Our dealers hear the same thing from every press shop: feeding big hydraulic presses by hand is slow, and nobody wants the job. I'd like us to sell a six-axis robot arm for it, complete with its riser and a suction tool for sheet blanks. Plan on 400 a year, in the middle of the market. Cost matters, but a stopped press costs the customer more.

It carries 180 kg on the tool flange and reaches 2,900 mm from its base axis to the wrist centre, because dealers will hang their own tools on it. The flange has to follow ISO 9409-1-125-6-M10. Our own tool takes oiled blanks of 1.2 m square and up, to 25 kg, flat or on edge, with a safety factor of 2. It must grip them as far as 1.2 m ahead of the flange, so the arm stays out of the press, and put them down within 0.5 mm every time. I want 75°/s from the big joints and 90°/s from the wrist. The arm must face any direction with no blind sector. If the controls fail, the three big joints must be caught mechanically from full speed. The presses fix the robot's foot at 430 mm above the floor. What stands on the floor has to fit 1.6 by 2.5 m, and the whole thing must stay under 3 t for the hall cranes. Expect three shifts in oil mist at 5 to 45 °C. There's air at 6 bar, and a bought control cabinet stands alongside.

Dealers service on site, so cables and wrist must come off without lifting the arm from its foot. They'll want other arm lengths later; don't make us start over. We're machine builders. Only one of our machines takes the largest pieces, there's no money for permanent moulds, and fitters are scarce, so nothing should need fitting by hand.

# The design

## What 180 kg at 2,900 mm asks of each joint

The shoulder (A2) lies 350 mm ahead of the base axis and 750 mm above the foot. The link is 1,250 mm long. The forearm runs 1,300 mm along and 55 mm down, so the reach is 350 + 1,250 + 1,301 = 2,901 mm. The flange lies 230 mm beyond the wrist centre.

| Joint | Worst load | Drive, rated / peak | Speed |
|---|---|---|---|
| A1 | payload 180 × 3.13² = 1,760 kg m², arm about 1,500 more; the peak gives about 5.4 rad/s² | 6,800 / 17,500 N m | 86°/s |
| A2 | payload 180 × 9.81 × 2.78 = 4,900 N m; about 10,000 with the arm | 6,800 / 17,500 | 84°/s |
| A3 | payload 2,700 + wrist about 1,200 N m | 4,900 / 12,250 | 84°/s |
| A4, A5 | load centre up to 1,300 / (180 × 9.81) = 0.74 m from the axis | 1,300 / 2,600 | 100, 110°/s |
| A6 | load centre up to 0.40 m off the axis | 700 / 1,400 | 184°/s |

The big joints use one 36 N m motor on 223:1 cycloidal reducers of three sizes. The wrist uses three 11 N m motors on 169:1, 169:1 and 83:1. No motor needs more than 3,200 of its 3,300 rpm.

The A1 reducer also carries the tilt of the whole arm, estimated at 19,000 N m when A2 starts. Its taper roller bearings are rated for 22,000. The shock of an emergency stop, about 28,000, exceeds that and is still to be cleared with the supplier: A1 needs bearings rated for it, which may widen the pedestal and push the trailing stop outwards.

## Choices that shape the arm

| Question | Chosen | Rejected |
|---|---|---|
| Holding up A2 | hydropneumatic cylinder | Counterweight: 6,000 N m at 0.6 m needs 1,020 kg and breaks the 3 t limit. Drive alone: 10,000 N m at rest exceeds even the A1 reducer's 9,000. |
| Wrist motors | behind the elbow, three concentric shafts | In the wrist: power cables would cross A4, which turns ±350°, and two 10 kg motors would add 260 N m at A3. |
| A1 end stop | trailing lever | Fixed dog: two 60 mm buffers at 258 mm radius alone block 27°. |
| Cables past A1 | rolling loop | Through the centre: the reducer's input shaft is there. |
| Holding the riser | six M24 foundation studs | Own weight: 22 kN at 0.66 m resists 14,500 N m; an emergency stop tilts with about 28,000. |

With the link level, the cylinder pulls with 14.2 MPa × 2,155 mm² = 30.6 kN on a 195 mm lever. That takes 6,000 N m off A2 and leaves 4,000 for a drive rated at 6,800.

## Turning more than once round

A dog under the column tips an upright lever onto one of two buffers, so A1 has ±185° and meets its stop at ±188°. A2 and A3 each have two 50 × 60 mm buffers, also met 3° past travel.

The cable loop needs height. A springy guide tube between two flat guides bends on the gap divided by 2.4. The thickest motor cable is 13 mm and rated for 7.5 diameters, or 98 mm at its inner side. In a 46 mm bundle this asks for 289 mm between the runs. A trough in the base's floor gives 302. It hangs 68 mm below the feet, inside the riser's 830 mm opening, so the shoulder stays low. Two horns carry the upper run across the back.

## A slim wrist on three nested shafts

The outer tube turns A4, the middle one A5 and the inner shaft A6. They clear each other by 2.5 and 1.5 mm on the radius. The A3 input shaft crosses above them. The forearm's 55 mm drop leaves 11.8 mm between that shaft and the outer tube.

Mitre gears and belts carry A5 and A6 on into the fork and head. All this play sits ahead of the reducers. On A5, 0.3 mm at a 25 mm gear radius and the splines' 0.04 mm at 6.4, 14 and 6.4 mm make 0.027 rad. Divided by 169, that moves the far cups, 1.63 m from A5, by 0.26 mm.

The shafts end in sliding splines. The wrist therefore pulls off as a unit once the tool's hoses, its bus cable and 20 screws are undone, and the forearm can grow with heat. Those screws lie on a 220 mm circle. Their heads clear the fork's flat underside by 3 mm, and A4 turns that flat to each in turn.

A separate 200 mm extension sits between arm housing and wrist. Another arm length needs a new extension, three shafts and matching conduits, but no new housing. The inner shaft sets a limit: it whirls at about 3,700 rpm and runs at up to 2,550, and 200 mm more length would use up that margin.

## The suction tool

Six 160 mm cups at −0.6 bar pull 7,200 N. At an assumed friction of 0.1 on oiled sheet they hold 720 N sideways. On edge, a 25 kg blank with a factor of 2 needs 490 N at rest, which leaves 720 / 50 − 9.81 = 4.6 m/s² for moving it. The controller must hold blanks on edge to that limit, and flat ones to 0.1 × (7,200 − 245) / 50 = 13.9 m/s² along the sheet, as A1's peak could give 5.4 × 4.13 = 22. An emergency stop keeps to no such limit: A1's brake holds 75 × 223 = 16,700 N m, and even against the 3,260 kg m² of a full payload it slows the centre of a blank lying flat, 4.13 m from the axis, by 21 m/s² along the sheet. With the 9.3 m/s² that keep the blank on its circle at full speed, that takes 580 N. The cups hold 0.1 × (7,200 − 245) = 695 N, which leaves a factor of 1.2 at best. On edge, a stop of A2 adds to the blank's weight, and its factor is still to be worked out. How many more cups this needs, with their ejectors, has to be worked out. The cup rows stand 600, 1,000 and 1,400 mm ahead of the flange. Blank and tool load A5 with less than half its rated torque.

## Materials and processes at 400 a year

| Pieces | Material | Process | What it asks of the shape |
|---|---|---|---|
| Base, column | ductile iron | sand casting, milling | 1.5° draft, 3 mm stock on faces |
| Link arm, arm housing, extension, wrist housing, fork, head, belt cover | aluminium A356 | sand casting, milling or turning | openings that let the cores out |
| Riser | S235 | cut and bent plate, welded | four foot pads faced after welding |
| Shafts, pivot pins | 42CrMo4 | turning, grinding | run-outs behind splines |
| A2 stop; stop lever | 7075-T6; S355 | milling; plasma cutting | pockets open to the cutter |
| Covers, junction box | DC01 sheet | laser, brake | flat blanks |
| Tool adapter; booms and bars | S235; 6063-T6 | laser and welding; sawing | straight cuts |
| Spacers | phosphor bronze | turning | plain rings |

Sand patterns suit the volume without permanent moulds. Iron stays where weight does no harm. In iron the link arm would weigh over two and a half times as much, and A2 would have to lift it.

Motors, reducers, cylinder, belts, mitre gears, bearings, valves and cups are bought.

## Going together without a file

The A4 reducer's pilot centres it, so its diamond pin only clocks it, and the belt cover's far dowel stands in a slot. The reducers' screw rings hold by friction. The A2 link's 18 M16 screws at 100 kN slip at 18 × 100 × 0.15 × 0.12 = 32 kN m, against a peak of 17.5.

The riser is levelled and its foundation blocks grouted. Base and column follow as one, then link, cylinder and arm housing. The wrist is built on a bench and screwed on. The wrist's drive shafts and motors go in from behind, and the cable set comes last, before the covers. It is changed as one piece, from the junction box to the forearm.

## Check against the brief

| Target | Verdict |
|---|---|
| 180 kg at 2,900 mm | reach met: 2,901 mm; with the head's own weight, the drives hold the load with its centre up to about 0.45 m ahead of the flange; tilt missed on A1, whose bearings an emergency stop loads 27% over their rating, and to be tested on the other five reducers |
| ISO flange; foot at 430 mm | met: six M10 on 125 mm, rim 160, recess 80, dowel 10; the riser's pads lie at 430 mm |
| 25 kg blanks, 1.2 m square, gripped 1.2 m out | met by calculation up to 4.6 m/s² on edge and 13.9 flat: cups span 960 × 1,000 mm, far row at 1,400 mm; friction to be tested; missed in an emergency stop, which leaves a factor of 1.2 at best instead of 2, until more cups are worked out |
| 0.5 mm placing | missed once the arm warms by 6 K: stretched out, its 4.18 m from shoulder to far cups, mostly aluminium, grow 0.09 mm per kelvin. It needs temperature sensors and a correction in the controller; then to be tested |
| 75 and 90°/s | met: 84 and 100°/s at the slowest joints |
| No blind sector | to be tested: 370° of travel, but the end switches must take less than 5° of it at each end, or a blind sector opens; drive and brake then have under 8° before the stop, 93 ms at full speed |
| Caught from full speed | missed if the controls leave the brake open, as A1's 3,670 J are too much for a buffer alone: end switches must cut drive and brake supply directly, early enough for the brake to close, and A1's must also sense which way the stop lever leans, as +182° and −178° are the same place. Then to be tested; about 25 mm of buffer squeeze expected, and the buffer is then renewed |
| 1.6 × 2.5 m | met: 1.42 × 2.20 m |
| Under 3 t | met on estimate: 2.25 t budgeted, while the pieces as sized point to 2.44 t |
| Three shifts, oil mist, 5 to 45 °C | missed by the A3 motor cable, which bends tighter at the elbow than it is rated for; the life of reducers, bearings and belts has to be worked out for the press's cycle; the rest to be tested |
| Cables and wrist off on site | met in layout: 20 screws free the wrist, and the A1 loop is reached through the 176 mm high openings behind the base covers; time it on the first robot |
| Other arm lengths | met for shorter arms; longer ones are limited by the inner shaft's whirling and carry less; 200 mm more needs a middle bearing or a hollow shaft, still to be sized |
| No hand fitting | missed: the A2 stop's four dowels share the blow, so none can have more than 0.02 mm of play, and an estimated 4% of robots will need fitting there, until shoulders on the link, still to be sized, replace them; mitre gears also need chosen shims: is that acceptable? |
| One machine for the largest pieces | not shown: base, column, link arm and riser make 1,600 pieces a year, whose machine hours have to be added up |
| Middle-market cost | not costed: bought parts, castings and machining need prices at 400 a year before release |

Two weak spots come from keeping full wrist travel and a slim arm. With A5 and A6 both at their ends, the last tool conduit bends on about 54 mm, where 135 is usual, and it can be pinched against the fork. A pinched air hose can drop the blank, so the controller itself bars that corner, which costs some wrist travel. Where the corner begins has to be found on the first robot, slowly and without a blank. The conduits over A2, A3 and A4 also bend tighter than their usual radius, and at the elbow the A3 motor cable falls below its 98 mm, so they need a life test. The A1 loop joins that test, since its tightest spot may come down to about 90 mm. Both places need motor cables rated for such bends, at a higher price. The elbow's tightest bend has to be worked out before they can be chosen.

The model below doesn't have these changes yet. It can't be released before A1's bearings, the end switches, the A2 stop's shoulders, the motor cables, the blank's grip, the correction for heat and the barred corner are settled.

design.py (build123d, millimetres) builds the pieces and their assembly, and ends with product, the parts list, where each made piece names the folder of its shop programs. Its other words: bodies: what moves as one, the first standing still; joins: how the copies of a body hold; joints: a tree, each at 0 in the pose drawn; stops: copies that meet at the end of a range; loops: pins that close a linkage; couples: gears, screws, belts and cables; followers: pushed along until they touch; order: each copy with the way it comes from, and how far; show: about six seconds of the product at work; stands: false if it is held, hung or bolted down; mounted: what a wall, door or bench holds; pushed: stays until it is moved on; yearly: how many are made in a year; spec: the ratings, loads, sizes and flows of such a product; drives: what moves each axis; tools: tool points with their payload; harnesses: wires and cables with their ends, holds and runs, cut to length; tolerances: datums, sizes and fits that matter, by piece. Part 1 of 6:

FILE: design.py
"""Six-axis press-tending robot for 180 kg at 2,900 mm, on its riser, with a suction tool."""
import math
from collections import namedtuple
from functools import cache

from build123d import *


# ---------------------------------------------------------------- axes
RISER_TOP = 430
A2_AHEAD, A2_HIGH, LINK, FOREARM, DROP, HAND = 350, 750, 1250, 1300, 55, 230
BASE_HEADING, TOOL_CLOCKING = 270, 60
POSE = {"A1": -44, "A2": 38, "A3": -72.5, "A4": 62, "A5": 55, "A6": 13.5}
TRAVEL = {"A1": (-185, 185), "A2": (-35, 146), "A3": (-155, 119), "A4": (-350, 350), "A5": (-125, 125), "A6": (-350, 350)}

X, Y, Z = Vector(1, 0, 0), Vector(0, 1, 0), Vector(0, 0, 1)
HERE, FLIP, SIDE = Location(), Rot(180, 0, 0), Plane.XZ.location
CUT = Mode.SUBTRACT

# Each link's frame: x forward or along it, y to the robot's left.
BASE = Pos(0, 0, RISER_TOP) * Rot(0, 0, BASE_HEADING)
COLUMN = BASE * Rot(0, 0, POSE["A1"])
LINK_ARM = COLUMN * Pos(A2_AHEAD, 0, A2_HIGH) * Rot(0, -POSE["A2"], 0)
ARM = LINK_ARM * Pos(LINK, 0, 0) * Rot(0, -POSE["A3"], 0)
FORK = ARM * Pos(FOREARM, 0, -DROP) * Rot(POSE["A4"], 0, 0)
HEAD = FORK * Rot(0, -POSE["A5"], 0)
TOOL = HEAD * Pos(HAND, 0, 0) * Rot(POSE["A6"] - TOOL_CLOCKING, 0, 0)

# ---------------------------------------------------------------- fits and standards
STOCK, LEAD_IN, DRAFT = 3, 0.8, 1.5  # machining stock on castings, chamfer of seats, degrees
SLIP, CLOSE = 0.05, 0.02  # play on the diameter: pilots and pins, keyed hubs
SNUG, GRIP, WARM_GRIP = 0.011, 0.02, 0.04  # interference of a bearing: on its shaft (m5, from 35 mm k5), in its housing (N7), in aluminium beside the motors (P7)
PITCH = {3: 0.5, 4: 0.7, 5: 0.8, 6: 1, 8: 1.25, 10: 1.5, 12: 1.75, 14: 1.5, 16: 2, 20: 2.5, 24: 3, 36: 2}
CLEAR = {3: 3.4, 4: 4.5, 5: 5.5, 6: 6.6, 8: 9, 10: 11, 12: 13.5, 16: 17.5, 24: 26, 36: 42}
SCREW_HEAD = {3: (5.5, 2.5), 4: (7, 3), 5: (8.5, 4), 6: (10, 5), 8: (13, 6), 10: (16, 8), 12: (18, 10), 16: (24, 14)}  # across, key
OIL_PLUG = 14  # DIN 906 M14 x 1.5
PILOT_CORD, PILOT_GROOVE = 2.5, (3, 2)  # wide, deep: O-rings are squeezed by 20%
THIN_CORD, GROOVE_WIDE, GROOVE_DEEP = 1.5, 2, 1.2
WASHERS = {10: (10.5, 20, 2), 16: (17, 30, 3), 24: (25, 44, 4)}  # ISO 7089, 300 HV
BEARINGS = {"6002": (15, 32, 9), "6005": (25, 47, 12), "6011": (55, 90, 18), "6201": (12, 32, 10), "6206": (30, 62, 16), "6305": (25, 62, 17), "61806": (30, 42, 7),
            "61807": (35, 47, 7), "61914": (70, 100, 16)}
NEEDLE_D, NEEDLE_LONG = 21, 16  # HK 1516
Circlip = namedtuple("Circlip", "groove wide thick rim")
CIRCLIPS = {12: Circlip(11.5, 1.1, 1, 15), 15: Circlip(14.3, 1.1, 1, 19), 30: Circlip(28.6, 1.6, 1.5, 35), 55: Circlip(52, 2.15, 2, 62),
            62: Circlip(65, 2.15, 2, 55)}  # DIN 471; 62: DIN 472
SNAP_RING = Circlip(48.2, 1.6, 1.5, 43.6)  # SB 47, without lugs
# A main axis meets its buffer 3 degrees past its travel, where the controller has closed the brake. From full speed with 180 kg at reach,
# brake and buffer stop it within 25 mm of squeeze; a buffer is renewed after such a blow.
BUFFER_D, BUFFER_LONG, BUFFER_STUD, OVERRUN = 50, 60, 16, 3
# Zeroing: a probe pushes the feeler of each axis's gauge cartridge into a notch of the next link. Angle of the axis there, and length of the feeler
ZEROING = {"A1": (0, 95), "A2": (90, 30), "A3": (-90, 30), "A4": (0, 30), "A5": (0, 30), "A6": (0, 10)}
GAUGE_THREAD, GAUGE_GAP = 8, 3


# ---------------------------------------------------------------- places, sketches and features
def facing(origin, z, x=None):
    """A place whose z axis points along z."""
    z = Vector(z)
    return Plane(origin, x or (Y if abs(z.normalized().X) > 0.99 else X - z.normalized() * z.normalized().X), z).location


def up(z):
    return Pos(0, 0, z)


def spin(angle):
    return Rot(0, 0, angle)


def polar(radius, angle, centre=(0, 0)):
    return centre[0] + radius * math.cos(math.radians(angle)), centre[1] + radius * math.sin(math.radians(angle))


def ring(at, circle, count, start=None):
    """Places evenly on a pitch circle; they straddle the x axis unless start is given."""
    start = 180 / count if start is None else start
    return [at * Pos(*polar(circle / 2, start + 360 * k / count)) for k in range(count)]


def grid(at, xs, ys):
    return [at * Pos(x, y) for x in xs for y in ys]


def outline(corners):
    """A sketch through corners (u, v) or (u, v, radius)."""
    points, runs = [Vector(*c[:2]) for c in corners], []
    for k, (corner, p) in enumerate(zip(corners, points)):
        if len(corner) < 3:
            runs.append((p,))
            continue
        a, b = (points[k - 1] - p).normalized(), (points[(k + 1) % len(points)] - p).normalized()
        half = math.acos(a.dot(b)) / 2
        leg, middle = corner[2] / math.tan(half), corner[2] / math.sin(half) - corner[2]
        runs.append((p + a * leg, p + (a + b).normalized() * middle, p + b * leg))
    edges = []
    for run, after in zip(runs, runs[1:] + runs[:1]):
        if len(run) > 1:
            edges.append(Edge.make_three_point_arc(*run))
        if (run[-1] - after[0]).length > 1e-6:
            edges.append(Edge.make_line(run[-1], after[0]))
    return Face(Wire(edges))


def disc(d, centre=(0, 0)):
    return Pos(*centre) * Face(Wire.make_circle(d / 2))


def oblong(u0, u1, v0, v1, radius=0):
    return outline([(u, v, radius) if radius else (u, v) for u, v in ((u0, v0), (u1, v0), (u1, v1), (u0, v1))])


def polygon(flats, sides, start=0):
    return outline([polar(flats / 2 / math.cos(math.pi / sides), start + 360 * k / sides) for k in range(sides)])


def sector(inner, outer, start, end, inset=0):
    """Part of a ring; its ends stand back by inset from the rays start and end."""
    ends = [[polar(r, a + side * math.degrees(math.asin(inset / r))) for a, side in ((start, 1), ((start + end) / 2, 0), (end, -1))] for r in (inner, outer)]
    return Face(Wire([*(Edge.make_three_point_arc(*arc) for arc in ends), *(Edge.make_line(ends[0][k], ends[1][k]) for k in (0, 2))]))


def pear(radius, length, far_radius):
    """Two circles and their tangents: one at the origin, the other length toward -u."""
    angle, far = 90 + math.degrees(math.asin((radius - far_radius) / length)), (-length, 0)
    near_arc, far_arc = [polar(radius, a) for a in (-angle, 0, angle)], [polar(far_radius, a, far) for a in (angle, 180, -angle)]
    return Face(Wire([Edge.make_three_point_arc(*near_arc), Edge.make_line(near_arc[2], far_arc[0]),
                      Edge.make_three_point_arc(*far_arc), Edge.make_line(far_arc[2], near_arc[0])]))


def curve(points):
    """A closed smooth sketch through points."""
    return Face(Wire([Edge.make_spline([Vector(*p) for p in points], periodic=True, parameters=list(range(len(points) + 1)))]))


def pad(sketch, z0, z1, at=HERE, taper=0, mode=Mode.ADD):
    """Extrudes a sketch from z0 to z1 of a place."""
    way = at.z_axis.direction * math.copysign(1, z1 - z0)
    face = at * up(z0) * sketch
    extrude(face if face.normal_at().dot(way) > 0 else -face, abs(z1 - z0), taper=taper, mode=mode)


def across(sketch, y0, y1, taper=0, mode=Mode.ADD):
    """Extrudes a side view (x, z) from y0 to y1."""
    pad(sketch, -y0, -y1, SIDE, taper, mode)


def turn(corners, at=HERE, mode=Mode.ADD, arc=360):
    """Revolves a half section (radius, z) about the z axis of a place."""
    revolve(at * SIDE * outline(corners), at.z_axis, arc, mode=mode)


def sleeve(bore, d, z0, z1, at=HERE, mode=Mode.ADD):
    turn([(bore / 2, z0), (d / 2, z0), (d / 2, z1), (bore / 2, z1)], at, mode)


def even(rows, count=11):
    """Rows at even steps of x, on curves that pass through the given ones and never overshoot them."""
    rates = [[(v - u) / (b[0] - a[0]) for u, v in zip(a, b)] for a, b in zip(rows, rows[1:])]
    slopes = [rates[0], *([2 * p * q / (p + q) if p * q > 0 else 0 for p, q in zip(a, b)] for a, b in zip(rates, rates[1:])), rates[-1]]
    for i in range(count):
        x = rows[0][0] + (rows[-1][0] - rows[0][0]) * i / (count - 1)
        k = max(j for j in range(len(rows) - 1) if rows[j][0] <= x)
        h = rows[k + 1][0] - rows[k][0]
        t = (x - rows[k][0]) / h
        yield [(1 + 2 * t) * (1 - t) ** 2 * a + t * (1 - t) ** 2 * h * p + t * t * (3 - 2 * t) * b + t * t * (t - 1) * h * q
               for a, b, p, q in zip(rows[k], rows[k + 1], slopes[k], slopes[k + 1])]


def sections(rows, parting=0, wall=0):
    """Sections to loft from rows (x, y0, y1, z0, z1, radius at y0, radius at y1), drafted from the plane y = parting."""
    faces = []
    for x, y0, y1, z0, z1, r0, r1 in even(rows):
        y0, y1, z0, z1, r0, r1 = y0 + wall, y1 - wall, z0 + wall, z1 - wall, max(r0 - wall, 8), max(r1 - wall, 8)
        d0, d1 = (abs(y - parting) * math.tan(math.radians(DRAFT)) for y in (y0, y1))
        faces.append(Plane.YZ.offset(x) * outline([(parting, z0), (y1, z0 + d1, r1), (y1, z1 - d1, r1), (parting, z1), (y0, z1 - d0, r0), (y0, z0 + d0, r0)]))
    return faces


# A machined face (depth 0) or bore in a casting; cored is the opening that the foundry leaves.
Seat = namedtuple("Seat", "name at d depth cored")
# kind: drill, tap, ream, or spot (a flat floor at the place, cleared for depth above it). z of each place points out of the work.
Holes = namedtuple("Holes", "name kind places d depth")


def cutter(corners):
    return Solid.revolve(SIDE * outline(corners), 360, Axis.Z)


def cut_seats(seats):
    tools = []
    for seat in seats:
        r = seat.d / 2
        wall = [(r, -seat.depth), (r, -LEAD_IN), (r + LEAD_IN, 0)] if seat.depth else [(r, 0)]
        tools.append(seat.at * cutter([(0, -seat.depth), *wall, (wall[-1][0], STOCK + 1), (0, STOCK + 1)]))
    add(tools, mode=CUT)


def drilled_size(holes):
    """The drill's diameter and full-diameter depth."""
    if holes.kind == "tap":
        return holes.d - PITCH[holes.d] + (0.05 if holes.d in (8, 12) else 0), holes.depth + 2 * PITCH[holes.d]
    return (round(holes.d) - (0.2 if holes.d <= 13 else 0.5), holes.depth + 0.5) if holes.kind == "ream" else (holes.d, holes.depth)


def cut_holes(table):
    tools = []
    for holes in table:
        r, (drill, deep) = holes.d / 2, drilled_size(holes)
        if holes.kind == "spot":
            half = [(0, 0), (r, 0), (r, holes.depth), (0, holes.depth)]
        else:
            pilot = [(drill / 2, -holes.depth), (drill / 2, -deep)] if deep > holes.depth else []
            half = [(0, 1), (r, 1), (r, -holes.depth), *pilot, (0, -deep - (0.3 * drill if drill <= 25 or deep > 2 * drill else 0))]
        tools += [place * cutter(half) for place in holes.places]
    add(tools, mode=CUT, clean=False)


def moved(places, shift):
    return [place * shift for place in places]


def gauge_holes(place, wall):
    """The thread of a gauge cartridge, and the way of its feeler through the wall."""
    return [Holes("gauge", "tap", [place], GAUGE_THREAD, 12), Holes("feeler", "drill", [place], 6.8, wall)]


def notch(axis, gauge):
    """The 118 degree hollow under a cartridge, whose place is given in the notched link's frame."""
    return Holes(f"{axis} notch", "drill", [gauge * up(-ZEROING[axis][1] - GAUGE_GAP)], 8, 0.5)


# ---------------------------------------------------------------- drives
# A reducer's z = 0 is the face of its case flange that bears on the housing; the carrier's face is at z = face.
Reducer = namedtuple("Reducer", "flange thick pilot back nose face hub circle screws screw hub_circle hub_screws hub_screw")
SWING = Reducer(440, 30, 395, 50, 70, 85, 340, 418, 24, 12, 280, 18, 16)  # A1: tilted by 12,000 N m at rest and 19,000 when A2 starts
MAIN = Reducer(395, 30, 353, 50, 70, 85, 300, 374, 24, 12, 240, 18, 16)  # A2
ELBOW = Reducer(325, 25, 284, 35, 70, 85, 236, 304, 16, 12, 176, 15, 16)
ROLL = Reducer(240, 35, 190, 55, 66, 76, 160, 220, 20, 10, 120, 12, 10)
BEND = Reducer(230, 18, 186, 24, 45, 50, 164, 210, 20, 8, 140, 18, 10)
TWIST = Reducer(200, 16, 160, 24, 38, 45, 130, 180, 16, 8, 100, 12, 8)
PILOT_LONG, PILOT_BORE = 15, 17

# A motor's z = 0 is its flange face, with the body toward -z.
Motor = namedtuple("Motor", "square thick pilot circle screw length socket")
BIG_MOTOR = Motor(192, 16, 180, 215, 12, 220, 32)
WRIST_MOTOR = Motor(136, 12, 110, 130, 8, 180, 15)
HUB_BACK, MOTOR_BACK = 70, 84  # from the seat of the A1 or A2 reducer to the back of its wall, and to the pad that keeps the motor's threads blind


def reducer_seats(name, unit, at, face):
    cored = unit.pilot - 2 * STOCK
    return [Seat(f"{name} reducer face", at, face, 0, cored), Seat(f"{name} reducer pilot", at, unit.pilot, PILOT_BORE, cored)]


def case_ring(unit, at):
    return ring(at, unit.circle, unit.screws)


def hub_ring(unit, at):
    return ring(at, unit.hub_circle, unit.hub_screws)


def motor_seats(name, motor, at, face, depth=6):
    cored = motor.pilot - 2 * STOCK
    return [Seat(f"{name} motor face", at * FLIP, face, 0, cored), Seat(f"{name} motor pilot", at * FLIP, motor.pilot, depth, cored)]


def motor_ring(motor, at):
    return ring(at * FLIP, motor.circle, 4)


# ---------------------------------------------------------------- base
BASE_OVER_PADS, BASE_OVER_FLATS, PAD_HALF_ANGLE, PAD_HIGH, FOOT_HIGH = 1006, 940, 13, 30, 6
BASE_FLOOR, BASE_WELL, BASE_BACK = 32, 408, 490
WELL_CORNER = 32
# The A1 cable loop rolls in a round-bottomed trough that hangs into the riser's opening. It reaches so many degrees to either side, short of the trailing stop
TROUGH_MIDDLE, TROUGH_HALF, TROUGH_END, TROUGH_FLOOR, TROUGH_UNDER, TROUGH_WALL, TROUGH_CORNER = 334, 52, 131, -44, -68, 22, 40
TROUGH_OUTSIDE = 2 * (TROUGH_MIDDLE + TROUGH_HALF + TROUGH_WALL)
# A round-topped horn on each of the stop's brackets carries the loop's upper run across the back: y of its middle, thickness, height
REST_Y, REST_THICK, REST_TOP = 178, 24, 210
BASE_ROOT = (208, 58)  # the floor thickens from the rim to the pedestal, whose tilt it carries
COVER_FOOT, COVER_TOP, COVER_SHEET = (440, 102), (411, 298), 2  # radius, height
A1_SEAT = facing((0, 0, 290), -Z)
PEDESTAL, PEDESTAL_THICK = A1_SEAT.position.Z - SWING.face, 35
PADS = [45, 135, 225, 315]
BASE_BOLTS = [Pos(*polar(460, a + side), PAD_HIGH) for a in PADS for side in (-7.5, 7.5)]
A1_HUB_SCREWS = hub_ring(SWING, facing((0, 0, PEDESTAL - PEDESTAL_THICK), -Z))
COVER_LEAN = math.degrees(math.atan2(COVER_FOOT[0] - COVER_TOP[0], COVER_TOP[1] - COVER_FOOT[1]))
COVER_SCREWS = [spin(a) * Pos(COVER_FOOT[0], 0, COVER_FOOT[1]) * Rot(0, 90 - COVER_LEAN, 0) * Pos(-12, 0) for a in (-80, 0, 80, 100, 180, 260)]
BOX = facing((-BASE_BACK, 0, 64), -X, -Y)  # the junction box's seat, at the cable way
BOX_PATTERN = (-125, 125), (-22, 18)
BOX_SCREWS = grid(BOX, *BOX_PATTERN)
CABLE_WAY, ENTRY_SCREWS = oblong(-75, 75, -27, 27, 26), grid(HERE, (-90, 90), (0,))
BASE_DRAINS = [Pos(WELL_CORNER - BASE_WELL, 0, BASE_FLOOR + 4), *(Pos(*polar(TROUGH_MIDDLE, a), TROUGH_FLOOR + 4) for a in (-90, 0, 90))]
# A1's trailing stop: a dog under the column tips an upright lever over onto one of two buffers, so that A1 turns more than once round.
# The lever's fishtail bears on the dog's upright face, 22 mm or more above its edge, so that the dog can't ride over it. At 197 degrees, after 23 mm
# of squeeze, it lies flat between the dog and an anvil on the base: the drive's peak of 68 kN presses them with 80 and 85 MPa
DOG_INNER, DOG_OUTER, DOG_TIP = 231, 282, 234
DOG_HOME, DOG_FACE = 17, 105  # so many degrees past the half turn, the dog's face is parallel to the lever's pin and so far beside it
LEVER_MIDDLE, LEVER_THICK, LEVER_HALF, LEVER_EYE, LEVER_PIN_D = 258, 40, 24, 62, 35
HORN, HORN_RADIUS, LEVER_BUFFER, ANVIL = Vector(220, 33), 10, 125, (168, 188)  # from the pivot
LEVER_PIVOT, LEVER_BOSS = facing((-LEVER_MIDDLE, 0, 66), -X, Z), -LEVER_THICK / 2 - 0.5


def dog_side(reach, past=0):
    """How far the dog's face lies beside the lever's pin, at a reach from A1 and some degrees past the half turn."""
    lean = math.radians(DOG_HOME - past)
    return (DOG_FACE - reach * math.sin(lean)) / math.cos(lean)


def lever_tilt(past):
    return math.degrees(math.asin((dog_side(LEVER_MIDDLE - LEVER_THICK / 2, past) + HORN_RADIUS) / HORN.length) + math.atan2(HORN.Y, HORN.X))


LEVER_TILT, LEVER_HOME = lever_tilt(TRAVEL["A1"][1] + OVERRUN - 180), lever_tilt(DOG_HOME)  # on the buffer, on the anvil
A1_BUFFERS = [LEVER_PIVOT * spin(way * LEVER_TILT) * Pos(LEVER_BUFFER, way * (LEVER_HALF + BUFFER_LONG)) * Rot(way * 90, 0, 0) for way in (1, -1)]
NOTCH_PIN = 30
A1_NOTCH = Pos(LEVER_MIDDLE, 0, DOG_TIP - 1 - GAUGE_GAP - NOTCH_PIN)


def base_rim():
    edges = []
    for a in PADS:
        edges.append(Edge.make_three_point_arc(*(polar(BASE_OVER_PADS / 2, a + k * PAD_HALF_ANGLE) for k in (-1, 0, 1))))
        edges.append(Edge.make_three_point_arc(polar(BASE_OVER_PADS / 2, a + PAD_HALF_ANGLE), polar(BASE_OVER_FLATS / 2, a + 45),
                                               polar(BASE_OVER_PADS / 2, a + 90 - PAD_HALF_ANGLE)))
    return Face(Wire(edges))


def stop_bracket(way):
    """The seat of an A1 buffer and the anvil above it, seen along the lever's pin."""
    seat = [Vector(x, LEVER_HALF + BUFFER_LONG).rotate(Axis.Z, LEVER_TILT) for x in (5, ANVIL[0] - 10)]
    anvil = [Vector(x, LEVER_HALF + y).rotate(Axis.Z, LEVER_HOME) for x, y in ((ANVIL[0], 0), (ANVIL[1], 0), (ANVIL[1], 68))]
    corners = [*seat, *anvil, Vector(seat[0].X, anvil[2].Y + 6)]
    return outline([(p.X, way * p.Y, *radius) for p, radius in zip(corners, ((), (4,), (), (), (12,), ()))])


def trough_plan(wall=0):
    half = TROUGH_HALF + wall
    sides = [[polar(TROUGH_MIDDLE + side * half, a) for a in (-TROUGH_END, 0, TROUGH_END)] for side in (1, -1)]
    ends = [[polar(half, side * (TROUGH_END + a), polar(TROUGH_MIDDLE, side * TROUGH_END)) for a in (0, 90, 180)] for side in (1, -1)]
    return Face(Wire([Edge.make_three_point_arc(*arc) for arc in sides + ends]))


def trough_outside():
    with BuildPart() as shell:
        pad(trough_plan(TROUGH_WALL), FOOT_HIGH, TROUGH_UNDER, taper=DRAFT)
        fillet(shell.faces().sort_by(Axis.Z)[0].edges(), TROUGH_CORNER - 5)
    return shell.part


def trough_hollow():
    with BuildPart() as hollow:
        pad(trough_plan(), BASE_ROOT[1], TROUGH_FLOOR, taper=DRAFT)
        fillet(hollow.faces().sort_by(Axis.Z)[0].edges(), TROUGH_CORNER)
    return hollow.part


def loop_rest():
    side = [(-270, 90), (-270, 150), (-290, 170), (-290, REST_TOP), (-364, REST_TOP), (-364, REST_TOP - 28)]
    with BuildPart() as horn:
        across(outline(side), -REST_THICK / 2, REST_THICK / 2)
        fillet(horn.edges().filter_by(Axis.X).group_by(Axis.Z)[-1], REST_THICK / 2 - 1)
    return horn.part


@cache
def base_outside():
    neck, top = COVER_FOOT[0] - COVER_SHEET - 0.3, PEDESTAL + 8 + STOCK
    with BuildPart() as cast:
        turn([(80, top), (186, top), (*BASE_ROOT, 25), (BASE_WELL, BASE_FLOOR - 2, WELL_CORNER), (BASE_WELL + 5, 128, 4), (neck - 3.8, 128), (neck + 0.3, 100),
              (443, 100), (447, 76, 30), (468, 52, 60), (510, 22), (510, FOOT_HIGH), (186, FOOT_HIGH), (164, PEDESTAL - PEDESTAL_THICK - 2, 6),
              (78, PEDESTAL - PEDESTAL_THICK - 2)])
        pad(base_rim(), FOOT_HIGH - 1, top + 1, taper=DRAFT, mode=Mode.INTERSECT)
        add(trough_outside())
        fillet(cast.edges(Select.LAST).group_by(Axis.Z)[-1].sort_by(Axis.Y).sort_by(SortBy.LENGTH), 6)
        add(trough_hollow(), mode=CUT)
        fillet(cast.edges(Select.NEW).sort_by(Axis.Y).sort_by(SortBy.LENGTH), 8)
        pad(disc(LEVER_EYE + 10), LEVER_BOSS, 100, LEVER_PIVOT, mode=CUT)
        pad(oblong(-20, 38, -38, 38, 18), LEVER_BOSS - 42, LEVER_BOSS, LEVER_PIVOT)
        for way in (1, -1):
            pad(stop_bracket(way), -BUFFER_D / 2, BUFFER_D / 2, LEVER_PIVOT)
            add(Pos(0, way * REST_Y) * loop_rest())
        x, _, z = A1_NOTCH.position
        across(outline([(186, 40), (x + 22, 40), (x + 14, z, 4), (x - 14, z, 4), (186, 170)]), -10, 10)
        for a in PADS:
            loft([up(z) * sector(415 + k, 500 - k, a - PAD_HALF_ANGLE + k / 5, a + PAD_HALF_ANGLE - k / 5) for z, k in ((FOOT_HIGH, 0), (-STOCK, 1))])
            pad(oblong(428, 560, -96, 96, 28), PAD_HIGH + 2, 140, spin(a), taper=-DRAFT, mode=CUT)
        pad(oblong(446, 560, -34, 34, 33), 42, 99, taper=-DRAFT, mode=CUT)
        pad(oblong(-BASE_BACK, -440, -150, 150, 6), FOOT_HIGH, 99)
    return cast.part


@cache
def base_rooms():
    with BuildPart() as cores:
        pad(CABLE_WAY, -115, 10, BOX)
    return cores.part


BASE_SEATS = [Seat("pedestal top", up(PEDESTAL + 8), 380, 0, 156), Seat("A1 carrier pilot", up(PEDESTAL + 8), SWING.hub, 8, 156)]
# Where the A1 cable loop is clamped, in the trough and under the deck
LOOP_START, LOOP_END, LOOP_FOOT = spin(248) * Pos(TROUGH_MIDDLE, 0) * spin(90), spin(238) * Pos(352, 0) * spin(90), 36
BASE_CLAMP, LOOP_FEET = LOOP_START * up(TROUGH_FLOOR - 2), grid(HERE, (0,), (-LOOP_FOOT, LOOP_FOOT))
BASE_EARTH = Pos(-462, 130, 99)  # for the bonding conductor from the cabinet
BASE_PINS = [Pos(*polar(460, a)) for a in PADS]
BASE_HOLES = [Holes("anchor seats", "spot", BASE_BOLTS, 48, 4), Holes("anchor holes", "drill", moved(BASE_BOLTS, up(3)), CLEAR[24], PAD_HIGH + 7),
              Holes("locating holes", "ream", moved(BASE_PINS, up(PAD_HIGH + 2)), 20, PAD_HIGH + 6), Holes("earth", "tap", [BASE_EARTH], 8, 17),
              Holes("carrier screw seats", "spot", A1_HUB_SCREWS, 28, 3), Holes("carrier screws", "drill", A1_HUB_SCREWS, CLEAR[16], PEDESTAL_THICK + 1),
              Holes("cover screws", "tap", moved(COVER_SCREWS, up(-COVER_SHEET)), 6, 13), Holes("junction box", "tap", BOX_SCREWS, 8, 17),
              Holes("clamp seats", "spot", [BASE_CLAMP * p for p in LOOP_FEET], 24, 36), Holes("loop clamp", "tap", [BASE_CLAMP * p for p in LOOP_FEET], 8, 14),
              Holes("cable entry", "tap", [BOX * p for p in ENTRY_SCREWS], 6, 13), Holes("drains", "drill", BASE_DRAINS, 16, BASE_FLOOR), Holes("notch pin", "tap", [A1_NOTCH], 8, 15),
              Holes("buffers", "tap", A1_BUFFERS, 10, BUFFER_STUD + 3),
              Holes("lever pin", "ream", [LEVER_PIVOT * up(LEVER_BOSS)], LEVER_PIN_D, 62), Holes("sump drain", "drill", [Pos(-LEVER_MIDDLE - 50, 0, BASE_FLOOR + 1)], 16, BASE_FLOOR)]


def make_base():
    with BuildPart() as base:
        add(base_outside())
        add(base_rooms(), mode=CUT)
        sleeve(TROUGH_OUTSIDE + 8, BASE_OVER_PADS + 10, -STOCK - 1, 0, mode=CUT)
        cut_seats(BASE_SEATS)
        cut_holes(BASE_HOLES)
    return base.part


LEVER_HOLES = [Holes("pivot", "drill", [up(LEVER_THICK / 2)], LEVER_PIN_D + 0.5, 2 * LEVER_THICK)]


def make_stop_lever():
    tip, wide = HORN.X + HORN_RADIUS, HORN.Y + HORN_RADIUS / math.tan(math.radians(45 - LEVER_HOME / 2))
    side = [(0, LEVER_HALF), (tip - (wide - LEVER_HALF) / math.tan(math.radians(LEVER_HOME)), LEVER_HALF, 5), (tip, wide, HORN_RADIUS)]
    with BuildPart() as lever:
        with BuildSketch():
            add(outline([(x, -y, *radius) for x, y, *radius in side] + side[::-1]))
            Circle(LEVER_EYE / 2)
        extrude(amount=LEVER_THICK / 2, both=True)
        cut_holes(LEVER_HOLES)
    return lever.part


def lever_pin_section():
    r, tip, head = (LEVER_PIN_D + 0.04) / 2, LEVER_BOSS - 50, LEVER_THICK / 2 + 0.5
    return [(0, tip), (r - 1, tip), (r, tip + 2), (r, head), (22, head), (22, head + 5), (21, head + 6), (0, head + 6)]


def make_lever_pin():
    with BuildPart() as pin:
        turn(lever_pin_section())
    return pin.part


def make_base_cover():
    thick = COVER_SHEET / math.cos(math.radians(COVER_LEAN))
    with BuildPart() as cover:
        turn([COVER_FOOT, COVER_TOP, (COVER_TOP[0] - thick, COVER_TOP[1]), (COVER_FOOT[0] - thick, COVER_FOOT[1])], spin(180))
        split(bisect_by=Plane.YZ.offset(0.5))
        cut_holes([Holes("screws", "drill", COVER_SCREWS[:3], CLEAR[6], 4)])
    return cover.part


# ---------------------------------------------------------------- rotating column
DECK_D, DECK_UNDER, DECK_TOP = 840, 304, 328
HUB_INNER, WALL_INNER, WALL_OUTER = 30, 110, 250  # y of the column's faces
A2_CENTRE = (A2_AHEAD, A2_HIGH)
A2_SEAT = facing((A2_AHEAD, HUB_INNER, A2_HIGH), -Y)
A1_MOTOR, A2_MOTOR = A1_SEAT * up(-MOTOR_BACK) * spin(180), A2_SEAT * up(-MOTOR_BACK) * spin(180)
MOTOR_PAD = [(0, -STOCK), (126, -STOCK), (129, MOTOR_BACK - HUB_BACK), (0, MOTOR_BACK - HUB_BACK)]
# The side view, round from the foot of the neck: x and z at its widest, x and z at the flat outer face.
COLUMN_SIDE = [(300, 300, 215, 300), (352, 405, 282, 395), (428, 495, 375, 500), (503, 572, 448, 595), (563, 651, 490, 670), (585, 750, 505, 750),
               (563, 849, 492, 822), (501, 930, 455, 886), (411, 977, 390, 926), (309, 981, 305, 933), (215, 946, 225, 902), (125, 880, 140, 838),
               (25, 805, 35, 766), (-95, 742, -90, 708), (-225, 698, -215, 667), (-345, 672, -310, 650), (-412, 655, -360, 638), (-440, 590, -382, 580),
               (-455, 480, -402, 480), (-455, 340, -402, 340), (-390, 250, -350, 260), (-100, 230, -100, 240), (190, 235, 130, 245)]
COLUMN_CROWN = [(HUB_INNER - STOCK, 0), (70, 0.01), (110, 0.05), (150, 0.16), (185, 0.34), (215, 0.57), (237, 0.8), (WALL_OUTER, 1)]  # y, share
MOTOR_OPENING = [(520, 750), (502, 842), (445, 900), (350, 923), (253, 898), (163, 822), (116, 720), (104, 628), (172, 586), (300, 570), (410, 590), (488, 655)]
COLUMN_ROOM = [(-372, 502, 10), (-350, 622, 20), (-215, 645, 200), (-90, 686, 200), (160, 810), (345, 700), (345, 530, 15),
               (225, 362, 15), (-293, 362, 15), (-293, 502, 30)]
NECK_ROOM = [(132, 366, 10), (282, 366, 15), (314, 416, 60), (396, 512, 60), (460, 582), (350, 750), (132, 770, 8)]
BALANCE_PIVOT, BALANCE_Y, PIN_D, PIN_HEAD, PIN_CIRCLE = (-540, 560), -240, 40, 76, 58
REAR_LUGS = [(-385, -345), (-135, -95)]
# The counterbalance pulls up to 60 kN: a ribbed web leads it into the A1 hub, and a bridge into the column's tail
LUG_TOES = [[(-70, 312), (-130, 395, 100)], [(-105, 312), (-105, 368), (-175, 380, 40), (-295, 520, 60)]]
LUG_WEB = [(-130, 312), (-390, 312), (-500, 418), (-478, 440), (-368, 334, 30), (-180, 334, 15), (-170, 368, 10), (-130, 368, 10)]
LUG_BRIDGE = [(-436, 481, 12), (-318, 481, 6), (-318, 501, 6), (-392, 501, 15), (-385, 600, 10), (-425, 600, 10)]
REAR_PIN = facing((BALANCE_PIVOT[0], REAR_LUGS[0][0], BALANCE_PIVOT[1]), -Y)
FORK_SLOT_RIBS = (25, -125)
FORK_SLOT_HOLES = [facing((x, WALL_OUTER + 6, z), Y) for x, z in (*((x, 635) for x in FORK_SLOT_RIBS), (-335, 598), *((x, 460) for x in FORK_SLOT_RIBS))]
RATING_PLATE = facing((-224, WALL_OUTER, 554), Y)
STOP_ANGLE, STOP_HALF_ANGLE, A2_RIB_HIGH = 65, 35, 60
A2_RIB = sector(205, 254, TRAVEL["A2"][1] + OVERRUN - STOP_ANGLE + STOP_HALF_ANGLE, 360 + TRAVEL["A2"][0] - OVERRUN - STOP_ANGLE - STOP_HALF_ANGLE, BUFFER_LONG)
# Filler and level plug of A1, whose drain is in the reducer's case; filler and drain of A2
COLUMN_PLUGS = [seat * Pos(*polar(152, a), -HUB_BACK - STOCK) * FLIP for seat, angles in ((A1_SEAT, (15, 70)), (A2_SEAT, (90, 270))) for a in angles]
DECK_SLOT = oblong(-392, -300, -105, 85, 44)
DECK_CLAMPS = [spin(a) * Pos(r, 0, DECK_TOP) * spin(-90) for r, a in ((392, 100), (375, -12))]
DECK_SPARES = [Pos(*polar(392, a), DECK_TOP) for a in (75, 50, -40, -65)]  # for further energy supplies
MOTOR_CLAMP = Pos(66, -252, DECK_TOP) * spin(-50)
LOOP_CLAMP = LOOP_END * up(DECK_UNDER + 1) * FLIP
A1_GAUGE = Pos(LEVER_MIDDLE, 0, DECK_TOP)
A2_GAUGE = SIDE * spin(72) * Pos(240, 0, A2_RIB_HIGH - HUB_INNER + ZEROING["A2"][1] + GAUGE_GAP)  # on the link arm
LIFTING_PAD = facing((235, 62, 985), Z)


@cache
def column_outside():
    px, pz = BALANCE_PIVOT
    with BuildPart() as cast:
        loft([Pos(0, y, 0) * SIDE * curve([(x + (fx - x) * share, z + (fz - z) * share) for x, z, fx, fz in COLUMN_SIDE]) for y, share in COLUMN_CROWN])
        across(outline([(-600, 100), (600, 100), (600, 315), (-315, 315), (-315, 480, 15), (-600, 480)]), 0, 300, mode=CUT)
        pad(outline([(-600, 0), (112, 0), (112, WALL_INNER, 12), (-600, WALL_INNER)]), 300, 1000, mode=CUT)
        turn([(0, A1_SEAT.position.Z - STOCK), (226, A1_SEAT.position.Z - STOCK), (232, DECK_UNDER), (DECK_D / 2, DECK_UNDER, 4), (DECK_D / 2, DECK_TOP, 7),
              (226, DECK_TOP, 10), (206, 360 + STOCK, 10), (0, 360 + STOCK)])
        turn(MOTOR_PAD, A1_MOTOR)
        pad(outline([(x, -side * dog_side(x)) for side in (1, -1) for x in (DOG_INNER, DOG_OUTER)[::side]]), DOG_TIP, DECK_UNDER + 2)
        for (y0, y1), toe in zip(REAR_LUGS, LUG_TOES):
            across(outline([*toe, (px - 40, pz + 105, 58), (px - 82, pz - 25, 58), (-390, 312)]), y0, y1)
        across(outline(LUG_WEB), REAR_LUGS[0][1] - 5, REAR_LUGS[1][0] + 5)
        across(outline(LUG_BRIDGE), REAR_LUGS[1][1] - 5, WALL_INNER + 5)
        pad(disc(PIN_HEAD + 8), -5, STOCK, REAR_PIN)
        across(outline([(-310, 322), (215, 322), (195, 408, 12), (-310, 408, 8)]), WALL_OUTER - 14, WALL_OUTER + 14, taper=15)
        for x in FORK_SLOT_RIBS:
            across(outline([(x - 38, 400), (x + 38, 400), (x + 36, 668, 32), (x - 36, 668, 32)]), WALL_OUTER - 6, WALL_OUTER + 4, taper=25)
        turn([(205, 42), (239, 42), (236, WALL_INNER), (226, 165, 2), (205, 168)], SIDE * Pos(*A2_CENTRE) * spin(80) * FLIP, arc=21)  # name pad
        across(outline([(-388, 486, 5), (-298, 486, 5), (-298, 632, 40), (-358, 632, 18)]), WALL_OUTER - 6, WALL_OUTER + 4, taper=15)
        for place in FORK_SLOT_HOLES:
            turn([(0, -6), (23, -6), (19, 0), (0, 0)], place)
        pad(oblong(-35, 35, -28, 28, 8), -70, 0, LIFTING_PAD)
        pad(A2_RIB, -20, A2_RIB_HIGH, A2_SEAT)
    return cast.part


def motor_pocket(wall=0):
    rays = [(math.hypot(x - A2_AHEAD, z - A2_HIGH), math.degrees(math.atan2(z - A2_HIGH, x - A2_AHEAD))) for x, z in MOTOR_OPENING]
    floor, mouth = [polar(172 + wall, a, A2_CENTRE) for _, a in rays], [polar(r + wall, a, A2_CENTRE) for r, a in rays]
    return [Pos(0, y, 0) * SIDE * curve(points) for y, points in ((HUB_INNER + HUB_BACK + STOCK, floor), (WALL_OUTER + 2, mouth))]


@cache
def column_rooms():
    with BuildPart() as cores:
        across(outline(COLUMN_ROOM), WALL_INNER - 10, WALL_OUTER - 18)
        across(outline(NECK_ROOM), HUB_INNER + 24, 170)
        across(oblong(100, 160, 385, 555, 10), HUB_INNER + 28, WALL_INNER + 5)
        across(outline([(132, 740), (300, 740), (205, 912, 8), (132, 858, 8)]), HUB_INNER + 36, 135)
        across(disc(404, A2_CENTRE), HUB_INNER, WALL_INNER - 5, mode=CUT)
        loft(motor_pocket(26), mode=CUT)
        loft(motor_pocket())
        pad(oblong(175, 290, 150, 226, 25), 500, 640)  # way of the A2 motor's cables
        pad(DECK_SLOT, DECK_UNDER - 5, DECK_TOP + 5)
        for unit, seat, motor in ((SWING, A1_SEAT, A1_MOTOR), (MAIN, A2_SEAT, A2_MOTOR)):
            wide, narrow = unit.pilot / 2 - STOCK, BIG_MOTOR.pilot / 2 - STOCK
            turn(MOTOR_PAD, motor, CUT)
            turn([(0, 10), (wide, 10), (wide, -unit.back - 4, 3), (narrow, -unit.back - 4), (narrow, -MOTOR_BACK - 10), (0, -MOTOR_BACK - 10)], seat)
    return cores.part


COLUMN_SEATS = [*reducer_seats("A1", SWING, A1_SEAT, 456), *reducer_seats("A2", MAIN, A2_SEAT, 404),
                *motor_seats("A1", BIG_MOTOR, A1_MOTOR, 260, MOTOR_BACK - MAIN.back - 2), *motor_seats("A2", BIG_MOTOR, A2_MOTOR, 260, MOTOR_BACK - MAIN.back - 2), Seat("pin face", REAR_PIN, PIN_HEAD + 12, 0, PIN_D - 1)]
COLUMN_HOLES = [Holes("A1 case", "tap", case_ring(SWING, A1_SEAT), 12, 23), Holes("A2 case", "tap", case_ring(MAIN, A2_SEAT), 12, 23),
                Holes("A1 motor", "tap", motor_ring(BIG_MOTOR, A1_MOTOR), 12, 17), Holes("A2 motor", "tap", motor_ring(BIG_MOTOR, A2_MOTOR), 12, 17),
                Holes("oil plugs", "tap", COLUMN_PLUGS, OIL_PLUG, 23), Holes("fork slots", "tap", FORK_SLOT_HOLES, 16, 29),
                Holes("pivot", "ream", [REAR_PIN], PIN_D, REAR_LUGS[1][1] - REAR_LUGS[0][0] + 1), Holes("pin head", "tap", ring(REAR_PIN, PIN_CIRCLE, 3), 8, 15),
                Holes("clamp seats", "spot", [LOOP_CLAMP * p for p in LOOP_FEET], 30, 3), Holes("clamps", "tap", [*DECK_CLAMPS, *DECK_SPARES, MOTOR_CLAMP], 10, 28),
                Holes("loop clamp", "tap", [LOOP_CLAMP * p for p in LOOP_FEET], 8, 14), Holes("lifting eye", "tap", [LIFTING_PAD], 16, 24), *gauge_holes(A1_GAUGE, 30),
                Holes("feeler, from below", "drill", [A1_GAUGE * up(DOG_TIP - DECK_TOP) * FLIP], 10, DECK_UNDER - DOG_TIP),
                notch("A2", Pos(A2_AHEAD, 0, A2_HIGH) * Rot(0, -ZEROING["A2"][0], 0) * A2_GAUGE)]


def make_column():
    with BuildPart() as column:
        add(column_outside())
        add(column_rooms(), mode=CUT)
        cut_seats(COLUMN_SEATS)
        cut_holes(COLUMN_HOLES)
    return column.part


def make_rating_plate():
    with BuildPart() as plate:
        pad(oblong(-37, 37, -38, 38, 3), 0, 0.8)
    return plate.part


# ---------------------------------------------------------------- link arm
LINK_PARTING, LINK_OUTER, LINK_WALL, FIN = -320, -425, 14, 20
LINK_HUB_D, LINK_HUB_INNER, LINK_HUB_OUTER, LINK_HEAD_D, LINK_HEAD_INNER = 444, -45, -175, 276, -180
# x, inner face y, front z, back z, radius of the inner corners
LINK_ROWS = [(-70, -62, -196, 180, 30), (60, -60, -206, 178, 30), (200, -72, -204, 142, 45), (330, -118, -195, 120, 55), (600, -162, -171, 116, 50),
             (900, -182, -144, 116, 40), (1100, -185, -133, 124, 35), (LINK, -186, -130, 130, 30)]
LINK_EDGE = [(-260, -180), (-65, -180), (0, -270, 120), (195, LINK_OUTER - STOCK), (880, LINK_OUTER - STOCK), (990, -365, 200), (1120, LINK_PARTING - STOCK),
             (1450, LINK_PARTING - STOCK)]
CRANK = polar(200, 102)  # the counterbalance's pin
EAR_OUTER, EAR_INNER, CRANK_BOSS = -316, -272, -208
# The rod's eye and shank swing in a round-bottomed throat; a web under it ties the ear to the hub
THROAT_EYE, THROAT_FLOOR, THROAT_RADIUS, THROAT_WEB = 60, 188, 24, [(-20, 165), (135, 155), (-20, 232)]
FRONT_PIN, FRONT_PIN_LONG = facing((CRANK[0], EAR_OUTER, CRANK[1]), -Y), 164
LINK_FOOT, LINK_TOP = facing((0, LINK_HUB_INNER, 0), Y), facing((LINK, LINK_HEAD_INNER, 0), Y)
FOOT_LID, TOP_LID = facing((0, LINK_HUB_OUTER, 0), -Y), facing((LINK, LINK_PARTING, 0), -Y)
FOOT_LID_D, TOP_LID_D, LID_RIM, LID_SHEET = 312, 248, 18, 2
LINK_FLANGE = 35  # under the heads of the carrier screws
A2_HUB_SCREWS = hub_ring(MAIN, LINK_FOOT * up(-10 - LINK_FLANGE) * FLIP)
A3_HUB_SCREWS = hub_ring(ELBOW, LINK_TOP * up(-10 - LINK_FLANGE) * FLIP)
CHANNEL = [(205, -179, 112), (330, -172, 96), (600, -148, 92), (870, -123, 92)]  # x, front z, back z between the fins
CHANNEL_SCREWS = [facing((x + (15 if x < 300 else -15), LINK_OUTER, z), -Y) for x, z0, z1 in CHANNEL for z in (z0 - FIN / 2 - 1, z1 + FIN / 2 + 1)]
LINK_CLAMPS = [facing((x, LINK_PARTING + 1, z), -Y) for z in (30, -75) for x in (235, 850)]
LINK_PLUG = facing((814, -180, -20), Y)
HUB_LUGS = ((53, 282), (-106, 250))  # angle, height
LINK_HOLD_DOWNS = [*(SIDE * Pos(*polar(high - 13, angle), 125) * FLIP for angle, high in HUB_LUGS), facing((LINK_PLUG.position.X, LINK_PARTING, LINK_PLUG.position.Z), -Y)]

STOP_FOOT, STOP_INNER, STOP_OUTER, STOP_STEP, STOP_HIGH, STOP_SEAT = 181, 200, 248, 30, 68, LINK_FOOT * spin(STOP_ANGLE)
STOP_MIDDLE = (STOP_INNER + STOP_OUTER) / 2
# Four hardened dowels take the blow on the A2 stop, up to 180 kN (the drive's peak is 78). The one next to the buffer gets half of it:
# 290 MPa of shear, and 125 MPa on its hole in the link
STOP_SCREWS, STOP_DOWELS = ([Pos(*polar(198, a)) for a in angles] for angles in ((-21, -5, 5, 21), (-29, -13, 13, 29)))
STOP_DOWEL_D, STOP_DOWEL_LONG, STOP_DOWEL_DEEP = 20, 55, 36
LINK_EARTH = facing((380, LINK_PARTING, -125), -Y)
A3_LUG_RADIUS, A3_LUG_HALF, A3_LUG_TOP, A3_GAUGE_RADIUS = 196, 22, -120, 254
A3_GAUGE = facing((0, A3_LUG_TOP, -A3_GAUGE_RADIUS), Y) * up(ZEROING["A3"][1] + GAUGE_GAP)  # on the arm housing


@cache
def link_outside():
    hub, head = LINK_HUB_D / 2, LINK_HEAD_D / 2
    with BuildPart() as cast:
        loft(sections([(x, LINK_OUTER - 40, y, z0, z1, 10, r) for x, y, z0, z1, r in LINK_ROWS], LINK_PARTING))
        pad(outline([*LINK_EDGE, (1450, -600), (-260, -600)]), -300, 300, mode=CUT)
        front, back = [(x, z) for x, z, _ in CHANNEL], [(x, z) for x, _, z in CHANNEL]
        across(outline([(-100, -170), *front, (1130, -108), (1130, 100), *back[::-1], (-100, 170)]), LINK_PARTING, LINK_OUTER - 10, mode=CUT)
        turn([(0, STOCK), (hub - 3, STOCK), (hub, -130 - STOCK, 8), (0, -130 - STOCK)], LINK_FOOT)
        turn([(0, STOCK), (head - 4, STOCK), (head, -140 - STOCK), (0, -140 - STOCK)], LINK_TOP)
        across(outline([(CRANK[0] - 50, 120), (300, 20), (340, 100), (CRANK[0] - 50, CRANK[1] + 80, 50)]), EAR_INNER, EAR_OUTER)
        pad(disc(PIN_HEAD + 8), -5, STOCK, FRONT_PIN)
        across(disc(98, CRANK), -110, CRANK_BOSS)
        across(outline(THROAT_WEB), LINK_HUB_OUTER + 5, EAR_INNER - 5)
        for place in CHANNEL_SCREWS:
            turn([(0, STOCK - 0.5), (16, STOCK - 0.5), (16, -26, 12), (0, -26)], place)
        for angle, high in HUB_LUGS:
            pad(outline([(200, -45), (high, -22, 14), (high, 22, 14), (200, 45)]), 125, 160, SIDE * spin(angle))
        across(oblong(LINK - A3_GAUGE_RADIUS - 12, LINK - A3_LUG_RADIUS + 25, -A3_LUG_HALF, A3_LUG_HALF, 6), -192, A3_LUG_TOP, taper=DRAFT)
        pad(oblong(-30, 14, -14, 14, 12), -15, 0, A2_GAUGE)
    return cast.part


@cache
def link_rooms():
    with BuildPart() as cores:
        loft(sections([(x, LINK_PARTING + 4, y, z0, z1, 24, r) for x, y, z0, z1, r in LINK_ROWS], LINK_PARTING + 45, LINK_WALL))
        across(oblong(-100, 40, -300, 300), 0, -400, mode=CUT)
        across(disc(FOOT_LID_D + 50), 0, -400, mode=CUT)
        across(disc(LINK_HEAD_D - 16, (LINK, 0)), 0, -400, mode=CUT)
        turn([(120, -47), (166, -47, 8), (166, -18, 8), (204, -18, 10), (204, -115, 10), (120, -115)], LINK_FOOT)
        pad(sector(150, 210, -STOP_HALF_ANGLE - 2, STOP_HALF_ANGLE + 2), 0, -47, STOP_SEAT, mode=CUT)
        across(disc(90, CRANK), -128, CRANK_BOSS, mode=CUT)
        pad(disc(PIN_D - 8), -FRONT_PIN_LONG, 12, FRONT_PIN)
        across(oblong(LINK - 190, LINK - 70, -45, 45, 10), -232, -298)
        across(oblong(LINK - A3_LUG_RADIUS - 25, LINK - A3_LUG_RADIUS - 9, -150, 150), -190, -225, mode=CUT)  # rib behind the A3 stop
        for lid, d, face, unit in ((FOOT_LID, FOOT_LID_D, LINK_FOOT, MAIN), (TOP_LID, TOP_LID_D, LINK_TOP, ELBOW)):
            deep = abs(lid.position.Y - face.position.Y) - 10 - LINK_FLANGE - 2
            turn([(0, -deep), (d / 2 - LID_RIM, -deep), (d / 2 - LID_RIM, 10), (0, 10)], lid)
            turn([(0, 10), (unit.hub / 2 - STOCK, 10), (unit.hub / 2 - STOCK, STOCK - 10), (55, STOCK - 10), (55, -60), (0, -60)], face)
        turn([(0, STOCK), (FOOT_LID_D / 2 + 3, STOCK), (FOOT_LID_D / 2 + 22, 280), (0, 280)], FOOT_LID)
        pad(disc(40), -30, 12, LINK_PLUG)
        turn([(0, -CRANK_BOSS), (THROAT_EYE, -CRANK_BOSS, THROAT_RADIUS), (THROAT_EYE, -EAR_INNER, THROAT_RADIUS), (0, -EAR_INNER)], SIDE * Pos(*CRANK))
        pad(oblong(EAR_INNER, CRANK_BOSS, THROAT_FLOOR, 290, THROAT_RADIUS), CRANK[0], 100, Plane.YZ.location)
    return cores.part


def lid_ring(at, d):
    return ring(at, d - LID_RIM + 1, 6)


LINK_SEATS = [Seat("A2 face", LINK_FOOT, LINK_HUB_D, 0, MAIN.hub - 2 * STOCK), Seat("A2 carrier pilot", LINK_FOOT, MAIN.hub, 10, 110),
              Seat("A3 face", LINK_TOP, LINK_HEAD_D, 0, ELBOW.hub - 2 * STOCK), Seat("A3 carrier pilot", LINK_TOP, ELBOW.hub, 10, 110),
              Seat("foot lid", FOOT_LID, FOOT_LID_D + 2, 0, FOOT_LID_D - 2 * LID_RIM), Seat("top lid", TOP_LID, TOP_LID_D + 2, 0, TOP_LID_D - 2 * LID_RIM),
              Seat("pin face", FRONT_PIN, PIN_HEAD + 12, 0, PIN_D - 8)]
LINK_HOLES = [Holes("carrier screw seats", "spot", A2_HUB_SCREWS + A3_HUB_SCREWS, 32, 3),
              Holes("carrier screws", "drill", moved(A2_HUB_SCREWS + A3_HUB_SCREWS, up(-LINK_FLANGE) * FLIP), CLEAR[16], LINK_FLANGE + 3),
              Holes("foot lid", "tap", lid_ring(FOOT_LID, FOOT_LID_D), 6, 10), Holes("top lid", "tap", lid_ring(TOP_LID, TOP_LID_D), 6, 10),
              Holes("channel cover", "tap", CHANNEL_SCREWS, 6, 12), Holes("crank pin", "ream", [FRONT_PIN], PIN_D, FRONT_PIN_LONG + 4),
              Holes("pin head", "tap", ring(FRONT_PIN, PIN_CIRCLE, 3), 8, 15), Holes("clamp seats", "spot", LINK_CLAMPS, 40, 3),
              Holes("clamps", "tap", LINK_CLAMPS, 10, 21), Holes("plug seat", "spot", [LINK_PLUG], 50, 6), Holes("plug", "drill", [LINK_PLUG], 44, 18),
              Holes("stop", "tap", [STOP_SEAT * p for p in STOP_SCREWS], 12, 23), Holes("stop dowels", "ream", [STOP_SEAT * p for p in STOP_DOWELS], STOP_DOWEL_D, STOP_DOWEL_DEEP + 1),
              Holes("hold-downs", "drill", LINK_HOLD_DOWNS, 8.5, 38), Holes("earth", "tap", [LINK_EARTH], 6, 13),
              *gauge_holes(A2_GAUGE, 18), notch("A3", Pos(LINK, 0, 0) * Rot(0, -ZEROING["A3"][0], 0) * A3_GAUGE)]


def make_link_arm():
    with BuildPart() as link:
        add(link_outside())
        add(link_rooms(), mode=CUT)
        across(oblong(100, 950, -250, 250), LINK_OUTER, LINK_OUTER - 10, mode=CUT)
        cut_seats(LINK_SEATS)
        cut_holes(LINK_HOLES)
    return link.part


# ---------------------------------------------------------------- forearm
ARM_BACK, ARM_FRONT, EXTENSION, WRIST_CASE, TUBE_D, ARM_WALL, MOTOR_PITCH = -235, 541, 200, 121, 240, 11, 155
# x, right y, left y, bottom z, top z, corner radius right and left
ARM_ROWS = [(-220, -92, 92, -288, 178, 22, 22), (-100, -95, 98, -258, 174, 25, 25), (60, -98, 104, -216, 160, 35, 35), (200, -100, 128, -194, 128, 65, 95),
            (320, -114, 121, -180, 84, 102, 110), (430, -117, 117, -173, 64, 112, 112), (525, -117, 117, -172, 62, 113, 113)]
SHAFT_LINE = facing((0, 0, -DROP), X, Z)  # z along it is the forearm's x
A3_SEAT = facing((0, -105, 0), -Y)
A3_MOTOR_BACK = 265
A3_MOTOR = A3_SEAT * up(-A3_MOTOR_BACK) * spin(180)
MOTOR_LINES = {"A4": SHAFT_LINE * Pos(MOTOR_PITCH, 0), "A5": SHAFT_LINE * Pos(-MOTOR_PITCH, 0), "A6": SHAFT_LINE}
WRIST_MOTORS = [line * up(ARM_BACK) * spin(-90) for line in MOTOR_LINES.values()]
BULKHEAD, SPIGOT, SPIGOT_PLAY = -155, 170, 0.14
# A screwed ring shuts in the bearing that locates the A4 and A5 tubes; it goes in through the A6 motor's bore and over the pulleys
RETAINER, RETAINER_BORE, RETAINER_D, RETAINER_THICK = SHAFT_LINE * up(BULKHEAD) * FLIP, 82, 108, 3
RETAINER_SCREWS = ring(HERE, 100, 4, 0)
BACK_WALL, REAR_IDLER, IDLER_SHIFT = 20, (-MOTOR_PITCH / 2, 29), 4  # the motor belts are tensioned from outside, between the motors
IDLER_SLOTS = [line * Pos(*REAR_IDLER, ARM_BACK) for line in (MOTOR_LINES["A4"], SHAFT_LINE)]
A3_SEAL, A3_PLUG = A3_SEAT * up(-ELBOW.back - 7), facing((0, -77, 167), Z)
SHELF = up(190) * Rot(0, 5, 0)  # underside of the equipment plate
SHELF_PADS, SHELF_ROWS = (-120, 200), (-40, 40)
SHELF_SCREWS = grid(SHELF, SHELF_PADS, SHELF_ROWS)
# Lugs under the equipment plate, and the gauge's lug, take the screws of the machining fixtures
ARM_SIDE_LUGS = [facing((x, -30, z), -Y) for x, z in ((-70, 183), (236, 130))]
ARM_END_LUGS = [facing((SHELF_PADS[1] + 10, y, 158), X) for y in (-120, 115)] + [facing((16, -108, -225), X)]
